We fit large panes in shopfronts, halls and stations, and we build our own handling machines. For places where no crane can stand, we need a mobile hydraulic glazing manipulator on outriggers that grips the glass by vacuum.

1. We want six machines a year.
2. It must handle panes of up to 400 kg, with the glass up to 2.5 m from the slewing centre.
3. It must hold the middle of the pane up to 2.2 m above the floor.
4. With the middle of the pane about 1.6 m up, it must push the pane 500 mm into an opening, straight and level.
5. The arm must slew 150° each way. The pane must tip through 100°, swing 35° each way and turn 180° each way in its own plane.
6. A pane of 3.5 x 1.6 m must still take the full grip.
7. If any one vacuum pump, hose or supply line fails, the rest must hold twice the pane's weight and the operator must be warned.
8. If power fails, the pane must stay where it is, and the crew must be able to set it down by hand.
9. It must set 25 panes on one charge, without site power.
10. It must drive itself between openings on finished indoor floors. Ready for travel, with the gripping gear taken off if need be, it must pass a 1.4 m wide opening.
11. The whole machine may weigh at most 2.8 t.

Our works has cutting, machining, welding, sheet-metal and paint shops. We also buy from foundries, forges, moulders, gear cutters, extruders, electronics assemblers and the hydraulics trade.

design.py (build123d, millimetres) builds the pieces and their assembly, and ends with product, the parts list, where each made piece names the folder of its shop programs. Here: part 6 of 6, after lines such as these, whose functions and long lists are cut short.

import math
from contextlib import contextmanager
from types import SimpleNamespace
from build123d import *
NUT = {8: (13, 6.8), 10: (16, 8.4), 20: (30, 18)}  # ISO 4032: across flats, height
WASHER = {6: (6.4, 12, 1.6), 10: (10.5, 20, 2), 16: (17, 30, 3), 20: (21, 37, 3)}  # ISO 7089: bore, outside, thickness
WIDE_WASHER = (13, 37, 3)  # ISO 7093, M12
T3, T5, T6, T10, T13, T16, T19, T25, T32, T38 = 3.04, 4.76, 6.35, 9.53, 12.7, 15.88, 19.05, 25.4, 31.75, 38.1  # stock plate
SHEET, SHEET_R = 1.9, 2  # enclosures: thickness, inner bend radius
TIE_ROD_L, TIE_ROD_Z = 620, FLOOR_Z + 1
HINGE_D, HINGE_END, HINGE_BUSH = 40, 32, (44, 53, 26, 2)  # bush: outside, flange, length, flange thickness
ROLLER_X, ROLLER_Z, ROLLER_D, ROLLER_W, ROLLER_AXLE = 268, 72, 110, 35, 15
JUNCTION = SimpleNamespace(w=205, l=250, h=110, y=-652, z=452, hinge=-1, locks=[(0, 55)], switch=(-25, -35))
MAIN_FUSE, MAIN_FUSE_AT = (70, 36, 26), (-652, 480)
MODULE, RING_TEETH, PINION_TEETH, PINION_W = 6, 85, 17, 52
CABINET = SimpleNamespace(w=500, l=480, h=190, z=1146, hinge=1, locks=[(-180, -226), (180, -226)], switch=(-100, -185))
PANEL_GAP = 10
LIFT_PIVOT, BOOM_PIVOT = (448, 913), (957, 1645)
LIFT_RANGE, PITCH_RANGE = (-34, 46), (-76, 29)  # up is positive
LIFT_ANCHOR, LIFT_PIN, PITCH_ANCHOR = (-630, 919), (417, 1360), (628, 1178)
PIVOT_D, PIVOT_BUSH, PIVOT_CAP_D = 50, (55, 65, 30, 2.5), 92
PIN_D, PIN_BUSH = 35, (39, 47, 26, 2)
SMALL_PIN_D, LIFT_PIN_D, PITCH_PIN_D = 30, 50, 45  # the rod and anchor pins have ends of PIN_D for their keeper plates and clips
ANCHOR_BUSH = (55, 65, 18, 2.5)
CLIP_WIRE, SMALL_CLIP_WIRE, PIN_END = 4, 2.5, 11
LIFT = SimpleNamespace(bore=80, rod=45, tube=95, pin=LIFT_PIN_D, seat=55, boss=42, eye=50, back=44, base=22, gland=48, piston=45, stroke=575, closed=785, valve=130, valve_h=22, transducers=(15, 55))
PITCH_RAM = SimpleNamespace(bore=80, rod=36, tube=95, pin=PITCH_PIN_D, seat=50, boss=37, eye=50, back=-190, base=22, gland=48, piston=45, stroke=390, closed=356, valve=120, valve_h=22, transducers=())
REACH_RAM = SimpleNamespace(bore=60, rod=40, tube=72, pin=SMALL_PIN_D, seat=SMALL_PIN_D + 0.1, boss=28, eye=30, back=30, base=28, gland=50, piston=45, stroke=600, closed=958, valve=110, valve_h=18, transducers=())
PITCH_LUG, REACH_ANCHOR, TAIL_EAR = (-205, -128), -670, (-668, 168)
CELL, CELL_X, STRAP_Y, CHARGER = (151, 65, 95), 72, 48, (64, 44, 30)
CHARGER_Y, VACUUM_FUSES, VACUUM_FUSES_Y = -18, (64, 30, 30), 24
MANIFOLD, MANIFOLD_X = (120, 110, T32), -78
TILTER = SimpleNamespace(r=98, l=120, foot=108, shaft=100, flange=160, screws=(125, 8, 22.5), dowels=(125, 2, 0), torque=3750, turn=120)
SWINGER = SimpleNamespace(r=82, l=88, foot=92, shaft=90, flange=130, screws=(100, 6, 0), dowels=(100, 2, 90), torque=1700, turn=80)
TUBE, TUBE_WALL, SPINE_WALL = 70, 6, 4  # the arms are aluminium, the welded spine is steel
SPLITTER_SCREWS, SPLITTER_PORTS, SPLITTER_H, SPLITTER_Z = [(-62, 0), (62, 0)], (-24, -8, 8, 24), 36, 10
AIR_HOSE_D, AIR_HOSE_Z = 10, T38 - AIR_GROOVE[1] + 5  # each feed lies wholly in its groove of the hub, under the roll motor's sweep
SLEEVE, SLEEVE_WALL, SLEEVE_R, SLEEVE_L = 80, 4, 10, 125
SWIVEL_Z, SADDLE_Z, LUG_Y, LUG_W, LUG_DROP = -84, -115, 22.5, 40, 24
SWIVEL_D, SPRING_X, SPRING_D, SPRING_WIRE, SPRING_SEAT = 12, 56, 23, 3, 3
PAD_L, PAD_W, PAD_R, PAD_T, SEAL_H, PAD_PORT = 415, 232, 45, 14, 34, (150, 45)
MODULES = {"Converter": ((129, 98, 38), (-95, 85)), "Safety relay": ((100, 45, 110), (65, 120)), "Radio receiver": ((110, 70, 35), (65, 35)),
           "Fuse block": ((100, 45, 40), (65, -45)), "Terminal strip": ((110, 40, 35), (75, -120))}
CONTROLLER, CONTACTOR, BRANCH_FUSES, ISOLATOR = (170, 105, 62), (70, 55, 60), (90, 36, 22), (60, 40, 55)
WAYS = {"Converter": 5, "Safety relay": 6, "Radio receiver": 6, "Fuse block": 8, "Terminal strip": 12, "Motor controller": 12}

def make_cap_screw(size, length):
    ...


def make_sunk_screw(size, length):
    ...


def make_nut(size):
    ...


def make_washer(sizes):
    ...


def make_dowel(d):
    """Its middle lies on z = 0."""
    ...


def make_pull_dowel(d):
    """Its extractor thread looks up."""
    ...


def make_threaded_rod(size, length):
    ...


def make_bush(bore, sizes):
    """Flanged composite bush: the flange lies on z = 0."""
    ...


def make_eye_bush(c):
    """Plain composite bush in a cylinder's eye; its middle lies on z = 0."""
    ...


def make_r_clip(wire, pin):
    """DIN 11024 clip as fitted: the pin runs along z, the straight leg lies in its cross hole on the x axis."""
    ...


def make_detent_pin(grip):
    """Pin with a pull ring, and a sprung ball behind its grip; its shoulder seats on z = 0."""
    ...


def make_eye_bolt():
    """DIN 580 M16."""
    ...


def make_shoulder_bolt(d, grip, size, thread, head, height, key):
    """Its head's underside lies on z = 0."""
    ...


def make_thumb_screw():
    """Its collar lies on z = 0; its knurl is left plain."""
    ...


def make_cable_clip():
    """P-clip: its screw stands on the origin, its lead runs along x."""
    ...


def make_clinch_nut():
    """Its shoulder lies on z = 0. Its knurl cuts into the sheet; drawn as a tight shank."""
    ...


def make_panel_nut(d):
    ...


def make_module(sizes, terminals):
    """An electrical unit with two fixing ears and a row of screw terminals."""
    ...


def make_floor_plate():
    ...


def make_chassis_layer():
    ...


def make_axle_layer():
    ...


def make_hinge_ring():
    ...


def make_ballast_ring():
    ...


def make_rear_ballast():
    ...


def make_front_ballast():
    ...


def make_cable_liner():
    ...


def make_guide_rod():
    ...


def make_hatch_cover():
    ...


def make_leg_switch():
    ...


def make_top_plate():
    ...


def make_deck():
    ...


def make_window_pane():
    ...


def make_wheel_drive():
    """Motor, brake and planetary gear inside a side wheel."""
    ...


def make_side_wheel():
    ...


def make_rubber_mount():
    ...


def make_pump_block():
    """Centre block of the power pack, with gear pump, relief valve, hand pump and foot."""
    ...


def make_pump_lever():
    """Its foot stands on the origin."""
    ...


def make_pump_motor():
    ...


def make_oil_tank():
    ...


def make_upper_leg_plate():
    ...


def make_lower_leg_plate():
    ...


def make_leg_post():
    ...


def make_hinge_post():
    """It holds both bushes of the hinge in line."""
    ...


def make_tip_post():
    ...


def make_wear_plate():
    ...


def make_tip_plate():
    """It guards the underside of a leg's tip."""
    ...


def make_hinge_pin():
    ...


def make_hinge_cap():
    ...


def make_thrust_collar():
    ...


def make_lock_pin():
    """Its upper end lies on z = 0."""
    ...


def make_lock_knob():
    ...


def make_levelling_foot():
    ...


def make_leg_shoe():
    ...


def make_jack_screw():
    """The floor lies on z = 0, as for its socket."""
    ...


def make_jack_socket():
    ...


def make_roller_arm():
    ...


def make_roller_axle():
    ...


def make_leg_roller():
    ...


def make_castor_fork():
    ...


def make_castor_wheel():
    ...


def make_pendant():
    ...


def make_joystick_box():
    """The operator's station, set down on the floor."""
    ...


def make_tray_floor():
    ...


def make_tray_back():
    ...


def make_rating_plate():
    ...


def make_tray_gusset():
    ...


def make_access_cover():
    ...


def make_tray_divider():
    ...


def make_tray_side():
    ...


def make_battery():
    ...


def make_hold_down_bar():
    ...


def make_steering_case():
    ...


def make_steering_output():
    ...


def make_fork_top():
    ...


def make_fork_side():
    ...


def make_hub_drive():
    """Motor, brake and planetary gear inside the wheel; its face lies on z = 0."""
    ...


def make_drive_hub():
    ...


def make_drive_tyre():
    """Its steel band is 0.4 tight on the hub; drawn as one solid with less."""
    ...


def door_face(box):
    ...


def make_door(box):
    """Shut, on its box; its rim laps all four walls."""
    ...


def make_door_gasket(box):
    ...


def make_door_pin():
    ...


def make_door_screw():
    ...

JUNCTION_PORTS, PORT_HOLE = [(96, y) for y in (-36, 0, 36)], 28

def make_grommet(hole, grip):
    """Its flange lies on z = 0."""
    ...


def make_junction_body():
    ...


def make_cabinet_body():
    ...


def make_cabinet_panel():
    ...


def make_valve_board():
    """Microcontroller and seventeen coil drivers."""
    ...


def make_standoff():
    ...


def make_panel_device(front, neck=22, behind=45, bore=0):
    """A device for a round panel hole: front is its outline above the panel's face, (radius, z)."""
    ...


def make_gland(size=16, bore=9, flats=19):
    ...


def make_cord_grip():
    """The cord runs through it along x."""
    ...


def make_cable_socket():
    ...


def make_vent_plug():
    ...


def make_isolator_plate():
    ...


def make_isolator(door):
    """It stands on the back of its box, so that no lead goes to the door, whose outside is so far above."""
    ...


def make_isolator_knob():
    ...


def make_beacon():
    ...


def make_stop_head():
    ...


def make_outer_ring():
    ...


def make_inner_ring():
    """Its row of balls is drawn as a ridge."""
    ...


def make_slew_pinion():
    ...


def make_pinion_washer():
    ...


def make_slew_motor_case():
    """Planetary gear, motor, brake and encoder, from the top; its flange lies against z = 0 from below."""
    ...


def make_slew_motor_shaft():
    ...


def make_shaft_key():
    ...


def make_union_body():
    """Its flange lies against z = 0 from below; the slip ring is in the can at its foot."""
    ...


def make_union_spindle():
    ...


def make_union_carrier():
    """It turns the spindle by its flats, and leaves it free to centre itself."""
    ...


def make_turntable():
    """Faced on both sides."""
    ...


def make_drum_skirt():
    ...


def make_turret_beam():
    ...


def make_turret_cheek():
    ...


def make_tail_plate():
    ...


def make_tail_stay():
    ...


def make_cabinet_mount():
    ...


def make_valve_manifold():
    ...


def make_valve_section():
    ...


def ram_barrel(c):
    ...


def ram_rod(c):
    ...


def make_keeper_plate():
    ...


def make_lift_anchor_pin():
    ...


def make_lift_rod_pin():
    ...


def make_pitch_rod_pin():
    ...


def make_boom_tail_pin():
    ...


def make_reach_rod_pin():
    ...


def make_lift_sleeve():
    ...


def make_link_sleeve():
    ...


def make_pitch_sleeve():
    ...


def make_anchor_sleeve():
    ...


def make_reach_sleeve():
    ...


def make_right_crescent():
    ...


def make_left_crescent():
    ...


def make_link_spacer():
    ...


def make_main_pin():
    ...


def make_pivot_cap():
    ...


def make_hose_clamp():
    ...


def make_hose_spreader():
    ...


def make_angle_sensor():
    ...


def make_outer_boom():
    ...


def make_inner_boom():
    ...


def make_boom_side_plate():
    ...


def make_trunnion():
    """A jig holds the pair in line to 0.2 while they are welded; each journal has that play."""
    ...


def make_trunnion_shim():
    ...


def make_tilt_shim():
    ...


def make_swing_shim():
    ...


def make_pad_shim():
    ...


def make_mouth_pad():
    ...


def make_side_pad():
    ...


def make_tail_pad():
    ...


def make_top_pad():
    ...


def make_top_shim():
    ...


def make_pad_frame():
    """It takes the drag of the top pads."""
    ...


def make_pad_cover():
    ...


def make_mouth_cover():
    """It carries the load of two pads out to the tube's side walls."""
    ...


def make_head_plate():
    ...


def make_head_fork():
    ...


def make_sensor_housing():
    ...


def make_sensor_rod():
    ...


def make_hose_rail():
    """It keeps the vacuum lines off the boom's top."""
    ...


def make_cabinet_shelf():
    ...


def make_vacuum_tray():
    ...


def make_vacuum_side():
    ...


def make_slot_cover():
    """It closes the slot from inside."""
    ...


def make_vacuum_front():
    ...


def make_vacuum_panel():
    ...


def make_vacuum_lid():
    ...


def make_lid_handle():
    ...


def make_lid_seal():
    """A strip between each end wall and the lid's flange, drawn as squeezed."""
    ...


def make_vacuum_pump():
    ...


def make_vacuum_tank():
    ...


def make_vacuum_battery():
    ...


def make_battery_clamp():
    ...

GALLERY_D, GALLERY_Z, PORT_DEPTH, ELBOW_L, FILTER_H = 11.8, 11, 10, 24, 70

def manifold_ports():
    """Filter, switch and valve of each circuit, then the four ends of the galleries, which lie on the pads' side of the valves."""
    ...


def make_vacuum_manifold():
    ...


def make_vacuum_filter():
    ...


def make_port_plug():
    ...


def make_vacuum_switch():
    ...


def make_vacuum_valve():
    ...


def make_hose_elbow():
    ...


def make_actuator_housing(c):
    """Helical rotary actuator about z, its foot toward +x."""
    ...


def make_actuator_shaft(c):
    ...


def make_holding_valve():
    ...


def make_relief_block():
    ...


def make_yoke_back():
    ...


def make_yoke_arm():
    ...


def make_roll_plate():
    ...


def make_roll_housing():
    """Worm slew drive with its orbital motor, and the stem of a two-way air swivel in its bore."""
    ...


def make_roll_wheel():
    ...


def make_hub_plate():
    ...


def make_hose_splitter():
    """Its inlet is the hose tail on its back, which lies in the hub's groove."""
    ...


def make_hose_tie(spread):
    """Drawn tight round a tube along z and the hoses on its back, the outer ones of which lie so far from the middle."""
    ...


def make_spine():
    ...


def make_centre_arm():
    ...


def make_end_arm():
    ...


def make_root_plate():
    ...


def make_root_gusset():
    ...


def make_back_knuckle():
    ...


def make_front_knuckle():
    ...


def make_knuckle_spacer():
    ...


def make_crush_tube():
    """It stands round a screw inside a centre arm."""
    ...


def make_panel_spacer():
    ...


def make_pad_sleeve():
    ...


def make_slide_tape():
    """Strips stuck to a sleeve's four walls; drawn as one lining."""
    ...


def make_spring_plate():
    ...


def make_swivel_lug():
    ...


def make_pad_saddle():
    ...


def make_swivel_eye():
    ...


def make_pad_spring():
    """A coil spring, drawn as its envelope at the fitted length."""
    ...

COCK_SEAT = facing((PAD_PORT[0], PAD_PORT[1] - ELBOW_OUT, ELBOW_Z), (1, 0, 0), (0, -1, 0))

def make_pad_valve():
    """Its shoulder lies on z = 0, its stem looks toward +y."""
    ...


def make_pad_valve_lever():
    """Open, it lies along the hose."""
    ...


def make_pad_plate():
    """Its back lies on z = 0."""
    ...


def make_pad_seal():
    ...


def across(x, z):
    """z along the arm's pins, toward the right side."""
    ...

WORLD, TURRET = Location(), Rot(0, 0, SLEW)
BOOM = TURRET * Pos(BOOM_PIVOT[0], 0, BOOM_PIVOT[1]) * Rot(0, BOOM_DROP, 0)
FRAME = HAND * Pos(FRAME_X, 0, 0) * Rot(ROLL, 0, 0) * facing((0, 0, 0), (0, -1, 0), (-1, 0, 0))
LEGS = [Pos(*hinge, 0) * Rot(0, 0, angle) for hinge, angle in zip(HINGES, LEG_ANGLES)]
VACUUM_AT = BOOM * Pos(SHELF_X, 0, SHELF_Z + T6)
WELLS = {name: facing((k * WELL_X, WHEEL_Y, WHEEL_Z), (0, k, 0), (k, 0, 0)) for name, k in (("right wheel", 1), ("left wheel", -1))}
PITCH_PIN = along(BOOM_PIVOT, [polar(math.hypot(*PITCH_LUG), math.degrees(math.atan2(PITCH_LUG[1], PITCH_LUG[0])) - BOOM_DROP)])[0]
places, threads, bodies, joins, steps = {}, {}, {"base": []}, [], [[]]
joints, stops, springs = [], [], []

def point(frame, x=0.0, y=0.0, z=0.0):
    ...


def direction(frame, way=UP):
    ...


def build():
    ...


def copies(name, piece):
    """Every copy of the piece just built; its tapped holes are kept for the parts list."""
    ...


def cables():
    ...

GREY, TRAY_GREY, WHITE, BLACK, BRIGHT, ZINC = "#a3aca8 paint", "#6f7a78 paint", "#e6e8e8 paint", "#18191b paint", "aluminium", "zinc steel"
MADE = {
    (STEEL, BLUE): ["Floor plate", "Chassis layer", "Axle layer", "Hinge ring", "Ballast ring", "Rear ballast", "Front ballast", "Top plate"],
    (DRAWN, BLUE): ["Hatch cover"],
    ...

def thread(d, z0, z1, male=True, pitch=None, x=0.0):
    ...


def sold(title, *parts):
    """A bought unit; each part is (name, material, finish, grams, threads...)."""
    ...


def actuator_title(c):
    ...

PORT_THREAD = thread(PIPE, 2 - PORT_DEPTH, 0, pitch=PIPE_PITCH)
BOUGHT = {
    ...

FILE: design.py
    **sold("bundle clamp for eight hoses of 14, with its two bolts", ("Hose spreader", "PP", "#4d5054 plastic", 170)),
    **sold(actuator_title(TILTER), ("Tilt housing", "steel", BLACK, 29000), ("Tilt shaft", "steel", "blackened steel", 17000)),
    **sold(actuator_title(SWINGER), ("Swing housing", "steel", BLACK, 17000), ("Swing shaft", "steel", "blackened steel", 9000)),
    **sold("dual counterbalance valve, face mounted with O-rings, 210 bar", ("Holding valve", "steel", ZINC, 750)),
    **sold("dual port relief valve with guard, 50 to 210 bar", ("Relief block", "steel", "#3c4146 paint", 1000)),
    **sold("worm slew drive 60 to 1 with 32 cc orbital motor, cross-port relief 130 bar, absolute encoder and two-way air swivel, 1200 N m", ("Roll housing", "cast iron", BLACK, 13000), ("Roll wheel", "steel", "blackened steel", 8000)),
    **sold("vacuum pad 460 x 275 with an elbow G1/4, 300 kg", ("Pad plate", "aluminium", "#d9dbdc paint", 3400, {**PORT_THREAD, "male": False, "from": point(COCK_SEAT), "to": point(COCK_SEAT, 0, 0, -PORT_DEPTH)}), ("Pad seal", "rubber", "#2350b4 rubber", 800)),
    **sold("mini ball valve G1/4 with hose tail, for vacuum", ("Pad valve", "brass", "nickel", 75, PORT_THREAD), ("Pad valve lever", "brass", "chrome", 20)),
    **sold("diaphragm vacuum pump 12 V 4 A, 28 L/min, with check valve and cut-off switch", ("Vacuum pump", "aluminium", "#3c4146 paint", 1400)),
    **sold("vacuum reservoir 1.6 L with two M6 holes in its foot", ("Vacuum tank", "aluminium", BRIGHT, 650)),
    **sold("sealed lead battery 12 V 7 Ah", ("Vacuum battery", "ABS", "black plastic", 2300)),
    **sold("DC charger 12 V 3 A with 15 A breaker and load terminals", ("Vacuum charger", "ABS", "black plastic", 150)),
    **sold("blade fuse block 12 V with fuses of 7.5, 7.5, 3 and 2 A", ("Vacuum fuses", "PA6", "black plastic", 70)),
    **sold("power-loss buzzer 12 V, 95 dB, self-powered by a built-in supercapacitor for 20 minutes, with reset button", ("Power-loss buzzer", "ABS", "black plastic", 90, thread(22, -25, 0))),
    **sold("in-line vacuum filter G1/4 with water trap and screw-on bowl", ("Vacuum filter", "brass", "brass", 120, PORT_THREAD)),
    **sold("changeover vacuum switch G1/4, 12 V 10 A", ("Vacuum switch", "steel", ZINC, 110, PORT_THREAD)),
    **sold("latching 3/2 vacuum valve G1/4 with vent, 12 V 6 W", ("Vacuum valve", "brass", "black plastic", 160, PORT_THREAD)),
    **sold("swivel hose elbow G1/4", ("Hose elbow", "brass", "brass", 22, PORT_THREAD)),
    **sold("hexagon plug G1/4", ("Port plug", "brass", "brass", 20, PORT_THREAD)),
    **sold("hose distributor with an inlet tail on its back and four push-in outlets", ("Hose splitter", "aluminium", BRIGHT, 130)),
    **sold("red warning beacon with sounder, 12 V 3 W", ("Red lamp", "PC", "#a81824 plastic", 90, thread(22, -25, 0))),
    **sold("green lift beacon 12 V 2 W", ("Green lamp", "PC", "#19c46a plastic", 90, thread(22, -25, 0))),
    **sold("panel vacuum gauge 50, -1 to 0 bar", ("Vacuum gauge", "steel", "chrome", 95, thread(22, -25, 0))),
    **sold("bulkhead quick coupler for vacuum hose", ("Vacuum coupler", "brass", "brass", 120, thread(22, -20, 0))),
    **sold("hexagon standoff M3 x 10, male and female", ("Standoff", "brass", "brass", 2, thread(3, -6, 0))),
    **sold("DC converter 24 V to 12 V, 100 W", ("Converter", "aluminium", BRIGHT, 400)),
    **sold("two-channel safety relay 24 V, 3 NO 8 A", ("Safety relay", "PA6", "#f2c80f plastic", 250)),
    **sold("receiver for a joystick control, version for cable only, 24 V, serial output", ("Radio receiver", "ABS", "black plastic", 300)),
    **sold("blade fuse block, 8 ways, with a separate 25 A way for charging", ("Fuse block", "PA6", "black plastic", 150)),
    **sold("rail terminal strip, 12 ways, 32 A", ("Terminal strip", "PA6", "#8e949c plastic", 180)),
    **sold("pendant with four buttons and a wire hook, 12 V", ("Pendant", "ABS", "#f07818 plastic", 550)),
    **sold("joystick box 24 V with two proportional joysticks, enabling switch and emergency stop button 2 NC, IP65", ("Joystick box", "PA6", "#3c4146 plastic", 1400), ("Joystick stop button", "PA6", "#d0202a plastic", 14)),
    "Tie rod": {"bought": f"ROD M20x{TIE_ROD_L}"},
    "Hold-down rod": {"bought": "ROD M8x238"},
    **{f"Washer M{size}": {"bought": f"ISO7089 M{size}"} for size in WASHER},
    **{f"Nut M{size}": {"bought": f"ISO4032 M{size}"} for size in NUT},
}
SHARED = {"Trunnion cap": "Pivot cap"}


def parts_list():
    pieces = {name: {"folder": SHARED.get(name, name).lower().replace(" ", "_").replace("-", "_"), "material": material, "finish": finish} for (material, finish), names in MADE.items() for name in names}
    for name in ("Floor plate", "Tray floor"):  # threaded rods stand in these
        pieces[name]["threads"] = threads[name]
    for name in places:
        if name in BOUGHT:
            pieces[name] = dict(BOUGHT[name])
            if "threads" in pieces[name]:
                pieces[name]["threads"] = pieces[name]["threads"] + threads[name]
        elif name not in pieces:
            kind, _, size = name.split()
            pieces[name] = {"bought": {"Cap": "ISO4762 ", "Sunk": "ISO10642 "}[kind] + size}
    return pieces


OIL, REACH_OIL = 20, 10  # N/mm2; the boom's relief block holds the telescope's push to a third of its rod's buckling load


def pull(c):
    return OIL * math.pi * (c.bore**2 - c.rod**2) / 4


def shortest_lever(pivot, anchor, pin, turns):
    """Of a cylinder whose pin turns about the pivot, in metres."""
    a, b = Vector(anchor) - Vector(pivot), Vector(pin) - Vector(pivot)
    return min(a.cross(end).length / (a - end).length for end in (b.rotate(Axis.Z, turn) for turn in turns)) / 1000


def drive(joint, by, rated, speed):
    """Only slew and the wheels have a friction brake; counterbalance valves or a worm hold the others."""
    return {"joint": joint, "by": by, "rated": round(rated), "peak": round(1.05 * rated), "speed": speed, "brake": True}


if __name__ == "__main__":
    build()
    assembly = Compound(children=[
        *copies("Floor plate", make_floor_plate()),  # Floor plate
        *copies("Guide rod", make_guide_rod()),  # Guide rod
        *copies("Rubber mount", make_rubber_mount()),  # Rubber mount
        *copies("Pump block", make_pump_block()),  # Pump block
        *copies("Oil tank", make_oil_tank()),  # Oil tank
        *copies("Cap screw M8x70", make_cap_screw(8, 70)),  # Cap screw M8x70
        *copies("Pump motor", make_pump_motor()),  # Pump motor
        *copies("Cap screw M8x25", make_cap_screw(8, 25)),  # Cap screw M8x25
        *copies("Nut M8", make_nut(8)),  # Nut M8
        *copies("Chassis layer", make_chassis_layer()),  # Chassis layer
        *copies("Axle layer", make_axle_layer()),  # Axle layer
        *copies("Wheel drive", make_wheel_drive()),  # Wheel drive
        *copies("Side wheel", make_side_wheel()),  # Side wheel
        *copies("Cap screw M12x55", make_cap_screw(12, 55)),  # Cap screw M12x55
        *copies("Hinge ring", make_hinge_ring()),  # Hinge ring
        *copies("Rear ballast", make_rear_ballast()),  # Rear ballast
        *copies("Front ballast", make_front_ballast()),  # Front ballast
        *copies("Ballast ring", make_ballast_ring()),  # Ballast ring
        *copies("Cable liner", make_cable_liner()),  # Cable liner
        *copies("Pump lever", make_pump_lever()),  # Pump lever
        *copies("Outer ring", make_outer_ring()),  # Outer ring
        *copies("Inner ring", make_inner_ring()),  # Inner ring
        *copies("Dowel 12", make_dowel(12)),  # Dowel 12
        *copies("Turntable", make_turntable()),  # Turntable
        *copies("Cap screw M16x80", make_cap_screw(16, 80)),  # Cap screw M16x80
        *copies("Drum skirt", make_drum_skirt()),  # Drum skirt
        *copies("Cap screw M5x12", make_cap_screw(5, 12)),  # Cap screw M5x12
        *copies("Top plate", make_top_plate()),  # Top plate
        *copies("Washer M16", make_washer(WASHER[16])),  # Washer M16
        *copies("Slew motor case", make_slew_motor_case()),  # Slew motor case
        *copies("Slew motor shaft", make_slew_motor_shaft()),  # Slew motor shaft
        *copies("Shaft key", make_shaft_key()),  # Shaft key
        *copies("Slew pinion", make_slew_pinion()),  # Slew pinion
        *copies("Pinion washer", make_pinion_washer()),  # Pinion washer
        *copies("Sunk screw M10x30", make_sunk_screw(10, 30)),  # Sunk screw M10x30
        *copies("Cap screw M12x40", make_cap_screw(12, 40)),  # Cap screw M12x40
        *copies("Union body", make_union_body()),  # Union body
        *copies("Union spindle", make_union_spindle()),  # Union spindle
        *copies("Cap screw M10x35", make_cap_screw(10, 35)),  # Cap screw M10x35
        *copies("Union carrier", make_union_carrier()),  # Union carrier
        *copies("Deck", make_deck()),  # Deck
        *copies("Tie rod", make_threaded_rod(20, TIE_ROD_L)),  # Tie rod
        *copies("Thrust collar", make_thrust_collar()),  # Thrust collar
        *copies("Lower leg plate", make_lower_leg_plate()),  # Lower leg plate
        *copies("Hinge post", make_hinge_post()),  # Hinge post
        *copies("Leg post", make_leg_post()),  # Leg post
        *copies("Tip post", make_tip_post()),  # Tip post
        *copies("Upper leg plate", make_upper_leg_plate()),  # Upper leg plate
        *copies("Wide washer", make_washer(WIDE_WASHER)),  # Wide washer
        *copies("Cap screw M12x20", make_cap_screw(12, 20)),  # Cap screw M12x20
        *copies("Leg bush", make_bush(HINGE_D, HINGE_BUSH)),  # Leg bush
        *copies("Wear plate", make_wear_plate()),  # Wear plate
        *copies("Sunk screw M5x12", make_sunk_screw(5, 12)),  # Sunk screw M5x12
        *copies("Tip plate", make_tip_plate()),  # Tip plate
        *copies("Cable clip", make_cable_clip()),  # Cable clip
        *copies("Nut M20", make_nut(20)),  # Nut M20
        *copies("Levelling foot", make_levelling_foot()),  # Levelling foot
        *copies("Castor fork", make_castor_fork()),  # Castor fork
        *copies("Castor wheel", make_castor_wheel()),  # Castor wheel
        *copies("Jack screw", make_jack_screw()),  # Jack screw
        *copies("Jack socket", make_jack_socket()),  # Jack socket
        *copies("Leg shoe", make_leg_shoe()),  # Leg shoe
        *copies("Roller arm", make_roller_arm()),  # Roller arm
        *copies("Roller axle", make_roller_axle()),  # Roller axle
        *copies("Cap screw M10x30", make_cap_screw(10, 30)),  # Cap screw M10x30
        *copies("Leg roller", make_leg_roller()),  # Leg roller
        *copies("R-clip 15", make_r_clip(SMALL_CLIP_WIRE, ROLLER_AXLE)),  # R-clip 15
        *copies("Hinge pin", make_hinge_pin()),  # Hinge pin
        *copies("Hinge cap", make_hinge_cap()),  # Hinge cap
        *copies("Cap screw M16x35", make_cap_screw(16, 35)),  # Cap screw M16x35
        *copies("Lock pin", make_lock_pin()),  # Lock pin
        *copies("Lock knob", make_lock_knob()),  # Lock knob
        *copies("Eye bolt", make_eye_bolt()),  # Eye bolt
        *copies("Washer M20", make_washer(WASHER[20])),  # Washer M20
        *copies("Window pane", make_window_pane()),  # Window pane
        *copies("Thumb screw", make_thumb_screw()),  # Thumb screw
        *copies("Washer M6", make_washer(WASHER[6])),  # Washer M6
        *copies("Cap screw M6x16", make_cap_screw(6, 16)),  # Cap screw M6x16
        *copies("Leg switch", make_leg_switch()),  # Leg switch
        *copies("Cap screw M5x20", make_cap_screw(5, 20)),  # Cap screw M5x20
        *copies("Hatch cover", make_hatch_cover()),  # Hatch cover
        *copies("Cap screw M6x12", make_cap_screw(6, 12)),  # Cap screw M6x12
        *copies("Tray floor", make_tray_floor()),  # Tray floor
        *copies("Tray back", make_tray_back()),  # Tray back
        *copies("Tray divider", make_tray_divider()),  # Tray divider
        *copies("Tray gusset", make_tray_gusset()),  # Tray gusset
        *copies("Tray side", make_tray_side()),  # Tray side
        *copies("Motor controller", make_module(CONTROLLER, WAYS["Motor controller"])),  # Motor controller
        *copies("Cap screw M4x12", make_cap_screw(4, 12)),  # Cap screw M4x12
        *copies("Main fuse", make_module(MAIN_FUSE, 2)),  # Main fuse
        *copies("Cap screw M4x8", make_cap_screw(4, 8)),  # Cap screw M4x8
        *copies("Rating plate", make_rating_plate()),  # Rating plate
        *copies("Access cover", make_access_cover()),  # Access cover
        *copies("Steering case", make_steering_case()),  # Steering case
        *copies("Steering output", make_steering_output()),  # Steering output
        *copies("Cap screw M10x25", make_cap_screw(10, 25)),  # Cap screw M10x25
        *copies("Fork top", make_fork_top()),  # Fork top
        *copies("Fork side", make_fork_side()),  # Fork side
        *copies("Sunk screw M10x35", make_sunk_screw(10, 35)),  # Sunk screw M10x35
        *copies("Hub drive", make_hub_drive()),  # Hub drive
        *copies("Drive hub", make_drive_hub()),  # Drive hub
        *copies("Drive tyre", make_drive_tyre()),  # Drive tyre
        *copies("Cap screw M12x35", make_cap_screw(12, 35)),  # Cap screw M12x35
        *copies("Junction body", make_junction_body()),  # Junction body
        *copies("Grommet", make_grommet(PORT_HOLE, SHEET + T13)),  # Grommet
        *copies("Cap screw M12x30", make_cap_screw(12, 30)),  # Cap screw M12x30
        *copies("Stop button body", make_panel_device([(15, 0), (15, 11), (10, 12), (10, 20)])),  # Stop button body
        *copies("Stop button head", make_stop_head()),  # Stop button head
        *copies("Panel nut 22", make_panel_nut(22)),  # Panel nut 22
        *copies("Cable gland", make_gland()),  # Cable gland
        *copies("Panel nut 16", make_panel_nut(16)),  # Panel nut 16
        *copies("Main contactor", make_module(CONTACTOR, 4)),  # Main contactor
        *copies("Branch fuses", make_module(BRANCH_FUSES, 10)),  # Branch fuses
        *copies("Main isolator", make_isolator(door_face(JUNCTION) - SHEET)),  # Main isolator
        *copies("Junction door", make_door(JUNCTION)),  # Junction door
        *copies("Junction gasket", make_door_gasket(JUNCTION)),  # Junction gasket
        *copies("Isolator plate", make_isolator_plate()),  # Isolator plate
        *copies("Isolator knob", make_isolator_knob()),  # Isolator knob
        *copies("Door pin", make_door_pin()),  # Door pin
        *copies("Door screw", make_door_screw()),  # Door screw
        *copies("Battery", make_battery()),  # Battery
        *copies("Hold-down rod", make_threaded_rod(8, 238)),  # Hold-down rod
        *copies("Hold-down bar", make_hold_down_bar()),  # Hold-down bar
        *copies("Dowel 16", make_dowel(16)),  # Dowel 16
        *copies("Turret beam", make_turret_beam()),  # Turret beam
        *copies("Turret cheek", make_turret_cheek()),  # Turret cheek
        *copies("Cap screw M16x70", make_cap_screw(16, 70)),  # Cap screw M16x70
        *copies("Pivot bush", make_bush(PIVOT_D, PIVOT_BUSH)),  # Pivot bush
        *copies("Cap screw M16x60", make_cap_screw(16, 60)),  # Cap screw M16x60
        *copies("Washer M10", make_washer(WASHER[10])),  # Washer M10
        *copies("Cap screw M10x20", make_cap_screw(10, 20)),  # Cap screw M10x20
        *copies("Tail plate", make_tail_plate()),  # Tail plate
        *copies("Dowel 20", make_dowel(20)),  # Dowel 20
        *copies("Cap screw M16x50", make_cap_screw(16, 50)),  # Cap screw M16x50
        *copies("Anchor bush", make_bush(LIFT_PIN_D, ANCHOR_BUSH)),  # Anchor bush
        *copies("Tail stay", make_tail_stay()),  # Tail stay
        *copies("Lift barrel", ram_barrel(LIFT)),  # Lift barrel
        *copies("Lift rod", ram_rod(LIFT)),  # Lift rod
        *copies("Lift eye bush", make_eye_bush(LIFT)),  # Lift eye bush
        *copies("Lift sleeve", make_lift_sleeve()),  # Lift sleeve
        *copies("Lift anchor pin", make_lift_anchor_pin()),  # Lift anchor pin
        *copies("Keeper plate", make_keeper_plate()),  # Keeper plate
        *copies("R-clip 35", make_r_clip(CLIP_WIRE, PIN_D)),  # R-clip 35
        *copies("Cabinet mount", make_cabinet_mount()),  # Cabinet mount
        *copies("Sunk screw M8x30", make_sunk_screw(8, 30)),  # Sunk screw M8x30
        *copies("Cabinet body", make_cabinet_body()),  # Cabinet body
        *copies("Panel spacer", make_panel_spacer()),  # Panel spacer
        *copies("Cabinet panel", make_cabinet_panel()),  # Cabinet panel
        *copies("Cap screw M8x30", make_cap_screw(8, 30)),  # Cap screw M8x30
        *copies("Standoff", make_standoff()),  # Standoff
        *copies("Valve board", make_valve_board()),  # Valve board
        *copies("Cap screw M3x6", make_cap_screw(3, 6)),  # Cap screw M3x6
        *copies("Converter", make_module(MODULES["Converter"][0], WAYS["Converter"])),  # Converter
        *copies("Safety relay", make_module(MODULES["Safety relay"][0], WAYS["Safety relay"])),  # Safety relay
        *copies("Radio receiver", make_module(MODULES["Radio receiver"][0], WAYS["Radio receiver"])),  # Radio receiver
        *copies("Fuse block", make_module(MODULES["Fuse block"][0], WAYS["Fuse block"])),  # Fuse block
        *copies("Terminal strip", make_module(MODULES["Terminal strip"][0], WAYS["Terminal strip"])),  # Terminal strip
        *copies("Large gland", make_gland(20, 13, 24)),  # Large gland
        *copies("Panel nut 20", make_panel_nut(20)),  # Panel nut 20
        *copies("Cable socket", make_cable_socket()),  # Cable socket
        *copies("Panel nut 32", make_panel_nut(32)),  # Panel nut 32
        *copies("Control isolator", make_isolator(door_face(CABINET) - SHEET - PANEL_GAP - T6)),  # Control isolator
        *copies("Cabinet door", make_door(CABINET)),  # Cabinet door
        *copies("Cabinet gasket", make_door_gasket(CABINET)),  # Cabinet gasket
        *copies("Valve manifold", make_valve_manifold()),  # Valve manifold
        *copies("Cap screw M10x80", make_cap_screw(10, 80)),  # Cap screw M10x80
        *copies("Valve section", make_valve_section()),  # Valve section
        *copies("Cap screw M5x100", make_cap_screw(5, 100)),  # Cap screw M5x100
        *copies("Main pin", make_main_pin()),  # Main pin
        *copies("Left crescent", make_left_crescent()),  # Left crescent
        *copies("Trunnion bush", make_bush(PIN_D, PIN_BUSH)),  # Trunnion bush
        *copies("Link spacer", make_link_spacer()),  # Link spacer
        *copies("Outer boom", make_outer_boom()),  # Outer boom
        *copies("Boom side plate", make_boom_side_plate()),  # Boom side plate
        *copies("Trunnion", make_trunnion()),  # Trunnion
        *copies("Cabinet shelf", make_cabinet_shelf()),  # Cabinet shelf
        *copies("Head plate", make_head_plate()),  # Head plate
        *copies("Inner boom", make_inner_boom()),  # Inner boom
        *copies("Head fork", make_head_fork()),  # Head fork
        *copies("Pad frame", make_pad_frame()),  # Pad frame
        *copies("Top shim", make_top_shim()),  # Top shim
        *copies("Top pad", make_top_pad()),  # Top pad
        *copies("Pad shim", make_pad_shim()),  # Pad shim
        *copies("Tail pad", make_tail_pad()),  # Tail pad
        *copies("Reach barrel", ram_barrel(REACH_RAM)),  # Reach barrel
        *copies("Reach rod", ram_rod(REACH_RAM)),  # Reach rod
        *copies("Reach sleeve", make_reach_sleeve()),  # Reach sleeve
        *copies("Reach rod pin", make_reach_rod_pin()),  # Reach rod pin
        *copies("R-clip 30", make_r_clip(CLIP_WIRE, SMALL_PIN_D)),  # R-clip 30
        *copies("Cap screw M10x12", make_cap_screw(10, 12)),  # Cap screw M10x12
        *copies("Mouth pad", make_mouth_pad()),  # Mouth pad
        *copies("Side pad", make_side_pad()),  # Side pad
        *copies("Mouth cover", make_mouth_cover()),  # Mouth cover
        *copies("Pad cover", make_pad_cover()),  # Pad cover
        *copies("Anchor sleeve", make_anchor_sleeve()),  # Anchor sleeve
        *copies("Boom tail pin", make_boom_tail_pin()),  # Boom tail pin
        *copies("Sensor housing", make_sensor_housing()),  # Sensor housing
        *copies("Sensor rod", make_sensor_rod()),  # Sensor rod
        *copies("Nut M10", make_nut(10)),  # Nut M10
        *copies("Hose rail", make_hose_rail()),  # Hose rail
        *copies("Pitch barrel", ram_barrel(PITCH_RAM)),  # Pitch barrel
        *copies("Pitch rod", ram_rod(PITCH_RAM)),  # Pitch rod
        *copies("Pitch eye bush", make_eye_bush(PITCH_RAM)),  # Pitch eye bush
        *copies("Pitch sleeve", make_pitch_sleeve()),  # Pitch sleeve
        *copies("Pitch rod pin", make_pitch_rod_pin()),  # Pitch rod pin
        *copies("Trunnion shim", make_trunnion_shim()),  # Trunnion shim
        *copies("Right crescent", make_right_crescent()),  # Right crescent
        *copies("Pivot cap", make_pivot_cap()),  # Pivot cap
        *copies("Sunk screw M12x30", make_sunk_screw(12, 30)),  # Sunk screw M12x30
        *copies("Trunnion cap", make_pivot_cap()),  # Trunnion cap
        *copies("Link sleeve", make_link_sleeve()),  # Link sleeve
        *copies("Lift rod pin", make_lift_rod_pin()),  # Lift rod pin
        *copies("Hose clamp", make_hose_clamp()),  # Hose clamp
        *copies("Cap screw M8x60", make_cap_screw(8, 60)),  # Cap screw M8x60
        *copies("Hose spreader", make_hose_spreader()),  # Hose spreader
        *copies("Angle sensor", make_angle_sensor()),  # Angle sensor
        *copies("Vacuum tray", make_vacuum_tray()),  # Vacuum tray
        *copies("Vacuum front", make_vacuum_front()),  # Vacuum front
        *copies("Vacuum panel", make_vacuum_panel()),  # Vacuum panel
        *copies("Clinch nut", make_clinch_nut()),  # Clinch nut
        *copies("Vacuum side", make_vacuum_side()),  # Vacuum side
        *copies("Vacuum coupler", make_panel_device([(15, 0), (15, 8), (11, 8), (11, 20), (13, 20), (13, 42), (8, 44), (8, 58)], behind=20, bore=10)),  # Vacuum coupler
        *copies("Slot cover", make_slot_cover()),  # Slot cover
        *copies("Cap screw M8x10", make_cap_screw(8, 10)),  # Cap screw M8x10
        *copies("Vent plug", make_vent_plug()),  # Vent plug
        *copies("Power-loss buzzer", make_panel_device([(22, 0), (22, 30), (19, 33), (5, 33), (5, 36)], behind=25)),  # Power-loss buzzer
        *copies("Cord grip", make_cord_grip()),  # Cord grip
        *copies("Vacuum pump", make_vacuum_pump()),  # Vacuum pump
        *copies("Vacuum tank", make_vacuum_tank()),  # Vacuum tank
        *copies("Vacuum manifold", make_vacuum_manifold()),  # Vacuum manifold
        *copies("Vacuum filter", make_vacuum_filter()),  # Vacuum filter
        *copies("Vacuum switch", make_vacuum_switch()),  # Vacuum switch
        *copies("Vacuum valve", make_vacuum_valve()),  # Vacuum valve
        *copies("Port plug", make_port_plug()),  # Port plug
        *copies("Hose elbow", make_hose_elbow()),  # Hose elbow
        *copies("Cap screw M6x40", make_cap_screw(6, 40)),  # Cap screw M6x40
        *copies("Vacuum battery", make_vacuum_battery()),  # Vacuum battery
        *copies("Battery clamp", make_battery_clamp()),  # Battery clamp
        *copies("Cap screw M6x110", make_cap_screw(6, 110)),  # Cap screw M6x110
        *copies("Vacuum charger", make_module(CHARGER, 6)),  # Vacuum charger
        *copies("Vacuum fuses", make_module(VACUUM_FUSES, 5)),  # Vacuum fuses
        *copies("Vacuum power switch", make_panel_device([(14, 0), (14, 4), (9, 5), (8, 20)], behind=25)),  # Vacuum power switch
        *copies("Battery gauge", make_panel_device([(14.5, 0), (14.5, 6), (12, 8)], behind=25)),  # Battery gauge
        *copies("Red lamp", make_beacon()),  # Red lamp
        *copies("Green lamp", make_beacon()),  # Green lamp

        *copies("Vacuum gauge", make_panel_device([(26, 0), (26, 9), (23, 12)], behind=25)),  # Vacuum gauge
        *copies("Lid seal", make_lid_seal()),  # Lid seal
        *copies("Vacuum lid", make_vacuum_lid()),  # Vacuum lid
        *copies("Lid handle", make_lid_handle()),  # Lid handle
        *copies("Tilt shaft", make_actuator_shaft(TILTER)),  # Tilt shaft
        *copies("Tilt housing", make_actuator_housing(TILTER)),  # Tilt housing
        *copies("Tilt shim", make_tilt_shim()),  # Tilt shim
        *copies("Pull dowel 20", make_pull_dowel(20)),  # Pull dowel 20
        *copies("Pull dowel 12", make_pull_dowel(12)),  # Pull dowel 12
        *copies("Holding valve", make_holding_valve()),  # Holding valve
        *copies("Yoke back", make_yoke_back()),  # Yoke back
        *copies("Yoke arm", make_yoke_arm()),  # Yoke arm
        *copies("Swing shaft", make_actuator_shaft(SWINGER)),  # Swing shaft
        *copies("Swing housing", make_actuator_housing(SWINGER)),  # Swing housing
        *copies("Swing shim", make_swing_shim()),  # Swing shim
        *copies("Relief block", make_relief_block()),  # Relief block
        *copies("Cap screw M6x50", make_cap_screw(6, 50)),  # Cap screw M6x50
        *copies("Cap screw M6x55", make_cap_screw(6, 55)),  # Cap screw M6x55
        *copies("Roll plate", make_roll_plate()),  # Roll plate
        *copies("Sunk screw M12x35", make_sunk_screw(12, 35)),  # Sunk screw M12x35
        *copies("Roll housing", make_roll_housing()),  # Roll housing
        *copies("Roll wheel", make_roll_wheel()),  # Roll wheel
        *copies("Cap screw M12x25", make_cap_screw(12, 25)),  # Cap screw M12x25
        *copies("Hub plate", make_hub_plate()),  # Hub plate
        *copies("Cap screw M12x45", make_cap_screw(12, 45)),  # Cap screw M12x45
        *copies("Spine", make_spine()),  # Spine
        *copies("Root plate", make_root_plate()),  # Root plate
        *copies("Root gusset", make_root_gusset()),  # Root gusset
        *copies("Cap screw M20x50", make_cap_screw(20, 50)),  # Cap screw M20x50
        *copies("Centre arm", make_centre_arm()),  # Centre arm
        *copies("Crush tube", make_crush_tube()),  # Crush tube
        *copies("Cap screw M12x90", make_cap_screw(12, 90)),  # Cap screw M12x90
        *copies("Spring plate", make_spring_plate()),  # Spring plate
        *copies("Swivel lug", make_swivel_lug()),  # Swivel lug
        *copies("Pad sleeve", make_pad_sleeve()),  # Pad sleeve
        *copies("Slide tape", make_slide_tape()),  # Slide tape
        *copies("Pad spring", make_pad_spring()),  # Pad spring
        *copies("Pad saddle", make_pad_saddle()),  # Pad saddle
        *copies("Swivel eye", make_swivel_eye()),  # Swivel eye
        *copies("Pad plate", make_pad_plate()),  # Pad plate
        *copies("Pad seal", make_pad_seal()),  # Pad seal
        *copies("Cap screw M8x20", make_cap_screw(8, 20)),  # Cap screw M8x20
        *copies("Pad valve", make_pad_valve()),  # Pad valve
        *copies("Pad valve lever", make_pad_valve_lever()),  # Pad valve lever
        *copies("Swivel bolt", make_shoulder_bolt(SWIVEL_D, 2 * LUG_Y, 10, 16, 18, 8, 6)),  # Swivel bolt
        *copies("Mount pin", make_detent_pin(SLEEVE)),  # Mount pin
        *copies("Front knuckle", make_front_knuckle()),  # Front knuckle
        *copies("End arm", make_end_arm()),  # End arm
        *copies("Knuckle spacer", make_knuckle_spacer()),  # Knuckle spacer
        *copies("Back knuckle", make_back_knuckle()),  # Back knuckle
        *copies("Cap screw M10x100", make_cap_screw(10, 100)),  # Cap screw M10x100
        *copies("Knuckle pin", make_detent_pin(TUBE + 2 * T13)),  # Knuckle pin
        *copies("Hose splitter", make_hose_splitter()),  # Hose splitter
        *copies("Cap screw M5x30", make_cap_screw(5, 30)),  # Cap screw M5x30
        *copies("Arm tie", make_hose_tie(SPLITTER_PORTS[-1])),  # Arm tie
        *copies("Spine tie", make_hose_tie(AIR_HOSE_D / 2)),  # Spine tie
        *copies("Pendant", make_pendant()),  # Pendant
        *copies("Joystick box", make_joystick_box()),  # Joystick box
        *copies("Joystick stop button", make_stop_head()),  # Joystick stop button
    ])

    manifold, (ports, ends) = VACUUM_AT * Pos(MANIFOLD_X, 0, SHEET), manifold_ports()
    product = {
        "name": "Hydraulic glazing manipulator on outriggers",
        "yearly": 6,
        "pieces": parts_list(),
        "bodies": bodies,
        "joins": joins,
        "joints": joints,
        "stops": stops,
        "springs": springs,
        "tolerances": {"together": [["Tail plate", "Turret cheek"]]},
        "loops": [
            {"between": ["lift rod", "link"], "at": point(TURRET * across(*LIFT_PIN)), "axis": direction(TURRET, (0, -1, 0))},
            {"between": ["pitch rod", "boom"], "at": point(BOOM * across(*PITCH_LUG)), "axis": direction(TURRET, (0, -1, 0))},
        ],
        "couples": [{"follows": "pinion", "drive": "slew", "ratio": RING_TEETH / PINION_TEETH, "between": ["Slew pinion-1", "Inner ring-1"]}],
        "drives": [
            drive("slew", ["Slew motor case-1", "Slew motor shaft-1"], 3000, 6),
            drive("lift", ["Lift barrel-1", "Lift rod-1"], shortest_lever(LIFT_PIVOT, LIFT_ANCHOR, LIFT_PIN, LIFT_RANGE) * pull(LIFT), 3),
            drive("pitch", ["Pitch barrel-1", "Pitch rod-1"], shortest_lever(BOOM_PIVOT, PITCH_ANCHOR, PITCH_PIN, PITCH_RANGE) * pull(PITCH_RAM), 3),
            drive("telescope", ["Reach barrel-1", "Reach rod-1"], min(pull(REACH_RAM), REACH_OIL * math.pi * REACH_RAM.bore**2 / 4), 50),
            drive("tilt", ["Tilt shaft-1", "Tilt housing-1"], TILTER.torque, 5),
            drive("swing", ["Swing shaft-1", "Swing housing-1"], SWINGER.torque, 5),
            drive("roll", ["Roll housing-1", "Roll wheel-1"], 1200, 12),
            drive("steer", ["Steering case-1", "Steering output-1"], 150, 45),
            drive("travel", ["Hub drive-1", "Drive hub-1"], 180, 160),
            *[drive(name, [f"Wheel drive-{k + 1}", f"Side wheel-{k + 1}"], 220, 145) for k, name in enumerate(WELLS)],  # their brakes hold 10 %; the low legs want a floor without sills or ramps
        ],
        "tools": [{"on": "Spine-1", "at": point(FRAME, 0, 0, SADDLE_Z - T10 - SEAL_H), "payload_kg": 400}],
        # Supply, 25.6 V from two 12.8 V 100 Ah batteries (2.6 kWh): the link joins the outer one's plus to the inner one's minus, whose plus feeds the 200 A main fuse and the isolator.
        #   24 V 150 A at most, main contactor: pump motor, by two leads of 35 mm2. Its speed follows the demand: 7 L/min at 200 bar, 9 below 150. A pane takes about 3 Ah.
        #   24 V 85 A, main contactor and 100 A fuse, 25 mm2: motor controller. It drives the three wheel motors with their brakes (25 A each, 30 A fuses, 2 x 4 + 2 x 0.75 mm2)
        #     and the steering motor with its encoder (9 A, 15 A fuse, 2 x 1.5 + 4 x 0.14 mm2). The pump stands still while the machine travels.
        #   24 V 12 A, 15 A fuse, 2 x 2.5 mm2, through the slip ring and the control isolator to the fuse block: safety relay, receiver, converter and, by the terminal strip, all sensors.
        #   24 V 6 A, safety relay: valve board; 17 low-side switches drive the valves' and cartridges' coils (0.8 A) through the green loom.
        #     Its inputs read the stroke transducer and the vacuum switches. Its bus goes by the terminal strip to the motor controller (slew encoder, leg switches and, through them, the jacks' force transducers),
        #     to the lift cylinder's two pressure transducers and the link's angle sensor, and up the coiled cable to the angle sensors of boom, tilt, swing and roll.
        #     From these it ends the ranges and limits the load moment. It releases load and reach only when all four legs are locked out and each jack has been run down to 150 kg;
        #     a lifted lock pin, two slack jacks or any travel takes that release back. Without it the arm stays empty, drawn in and over the rear half, and only so do the wheels run.
        #   12 V 8 A, converter: by the coiled cable to the vacuum unit's charger, whose battery, 15 A breaker and power switch feed four fuses:
        #     7.5 A for each pump (4 A), 3 A for valves and pendant, 2 A for vacuum switches, lamps and sounder. If that last supply fails or is switched off, the power-loss buzzer sounds by itself.
        #   29 V 20 A, outside charger, by a cable of its own of 2 x 4 mm2: lower socket, 25 A fuse in the fuse block, slip ring, 25 A fuse, battery side of the isolator.
        # The three stop buttons, on joystick box, cabinet and junction box, lie in series in the safety relay's two channels: it drops the main contactor and the valve board, and leaves the vacuum on.
        # To set a pane down without power: set the knobs of the cartridges and of one valve section, take off the right window and work the hand pump; its pressure opens that axis's counterbalance valve.
        # The slew brake is lifted by the motor's own pressure. Nothing on the machine is above 30 V.
        # Air, in each circuit: four pads, each behind its ball valve, splitter, swivel, coupler, filter, gallery with switch and gauge, valve, tank, check valve, pump. Without power the valve stays as it was.
        #   Green shows only while the open pads of both circuits hold; either one failing gives red and the sounder.
        "cables": cables(),
        "order": steps[0],
        "show": [
            {"move": {"telescope": -120, "lift": 12}, "seconds": 1},
            {"move": {"lift": 26, "pitch": 14, "tilt": 0, "slew": 35, "swing": 5}, "seconds": 1.4},
            {"move": {"roll": 83, "slew": 60, "lift": 34, "pitch": 22, "telescope": 60, "tilt": -15}, "seconds": 1.4},
            {"move": {"telescope": 380, "swing": 25, "roll": -7, "pitch": 8, "tilt": -10}, "seconds": 1.2},
            {"move": {"slew": 0, "lift": 0, "pitch": 0, "telescope": 0, "tilt": 0, "swing": 0, "roll": 0}, "seconds": 1.8},
        ],
        "spec": {
            "grams": 2150000,
            "volts": 24,
            "flows": [{"of": "air", "bar": 0.8, "bore": 4, "in": point(manifold * inlet, 0, 0, FILTER_H - 2), "out": point(manifold * end, ELBOW_L - 2, 0, 9.5)}
                      for inlet, end in zip(ports[:2], ends[2:])],
        },
    }
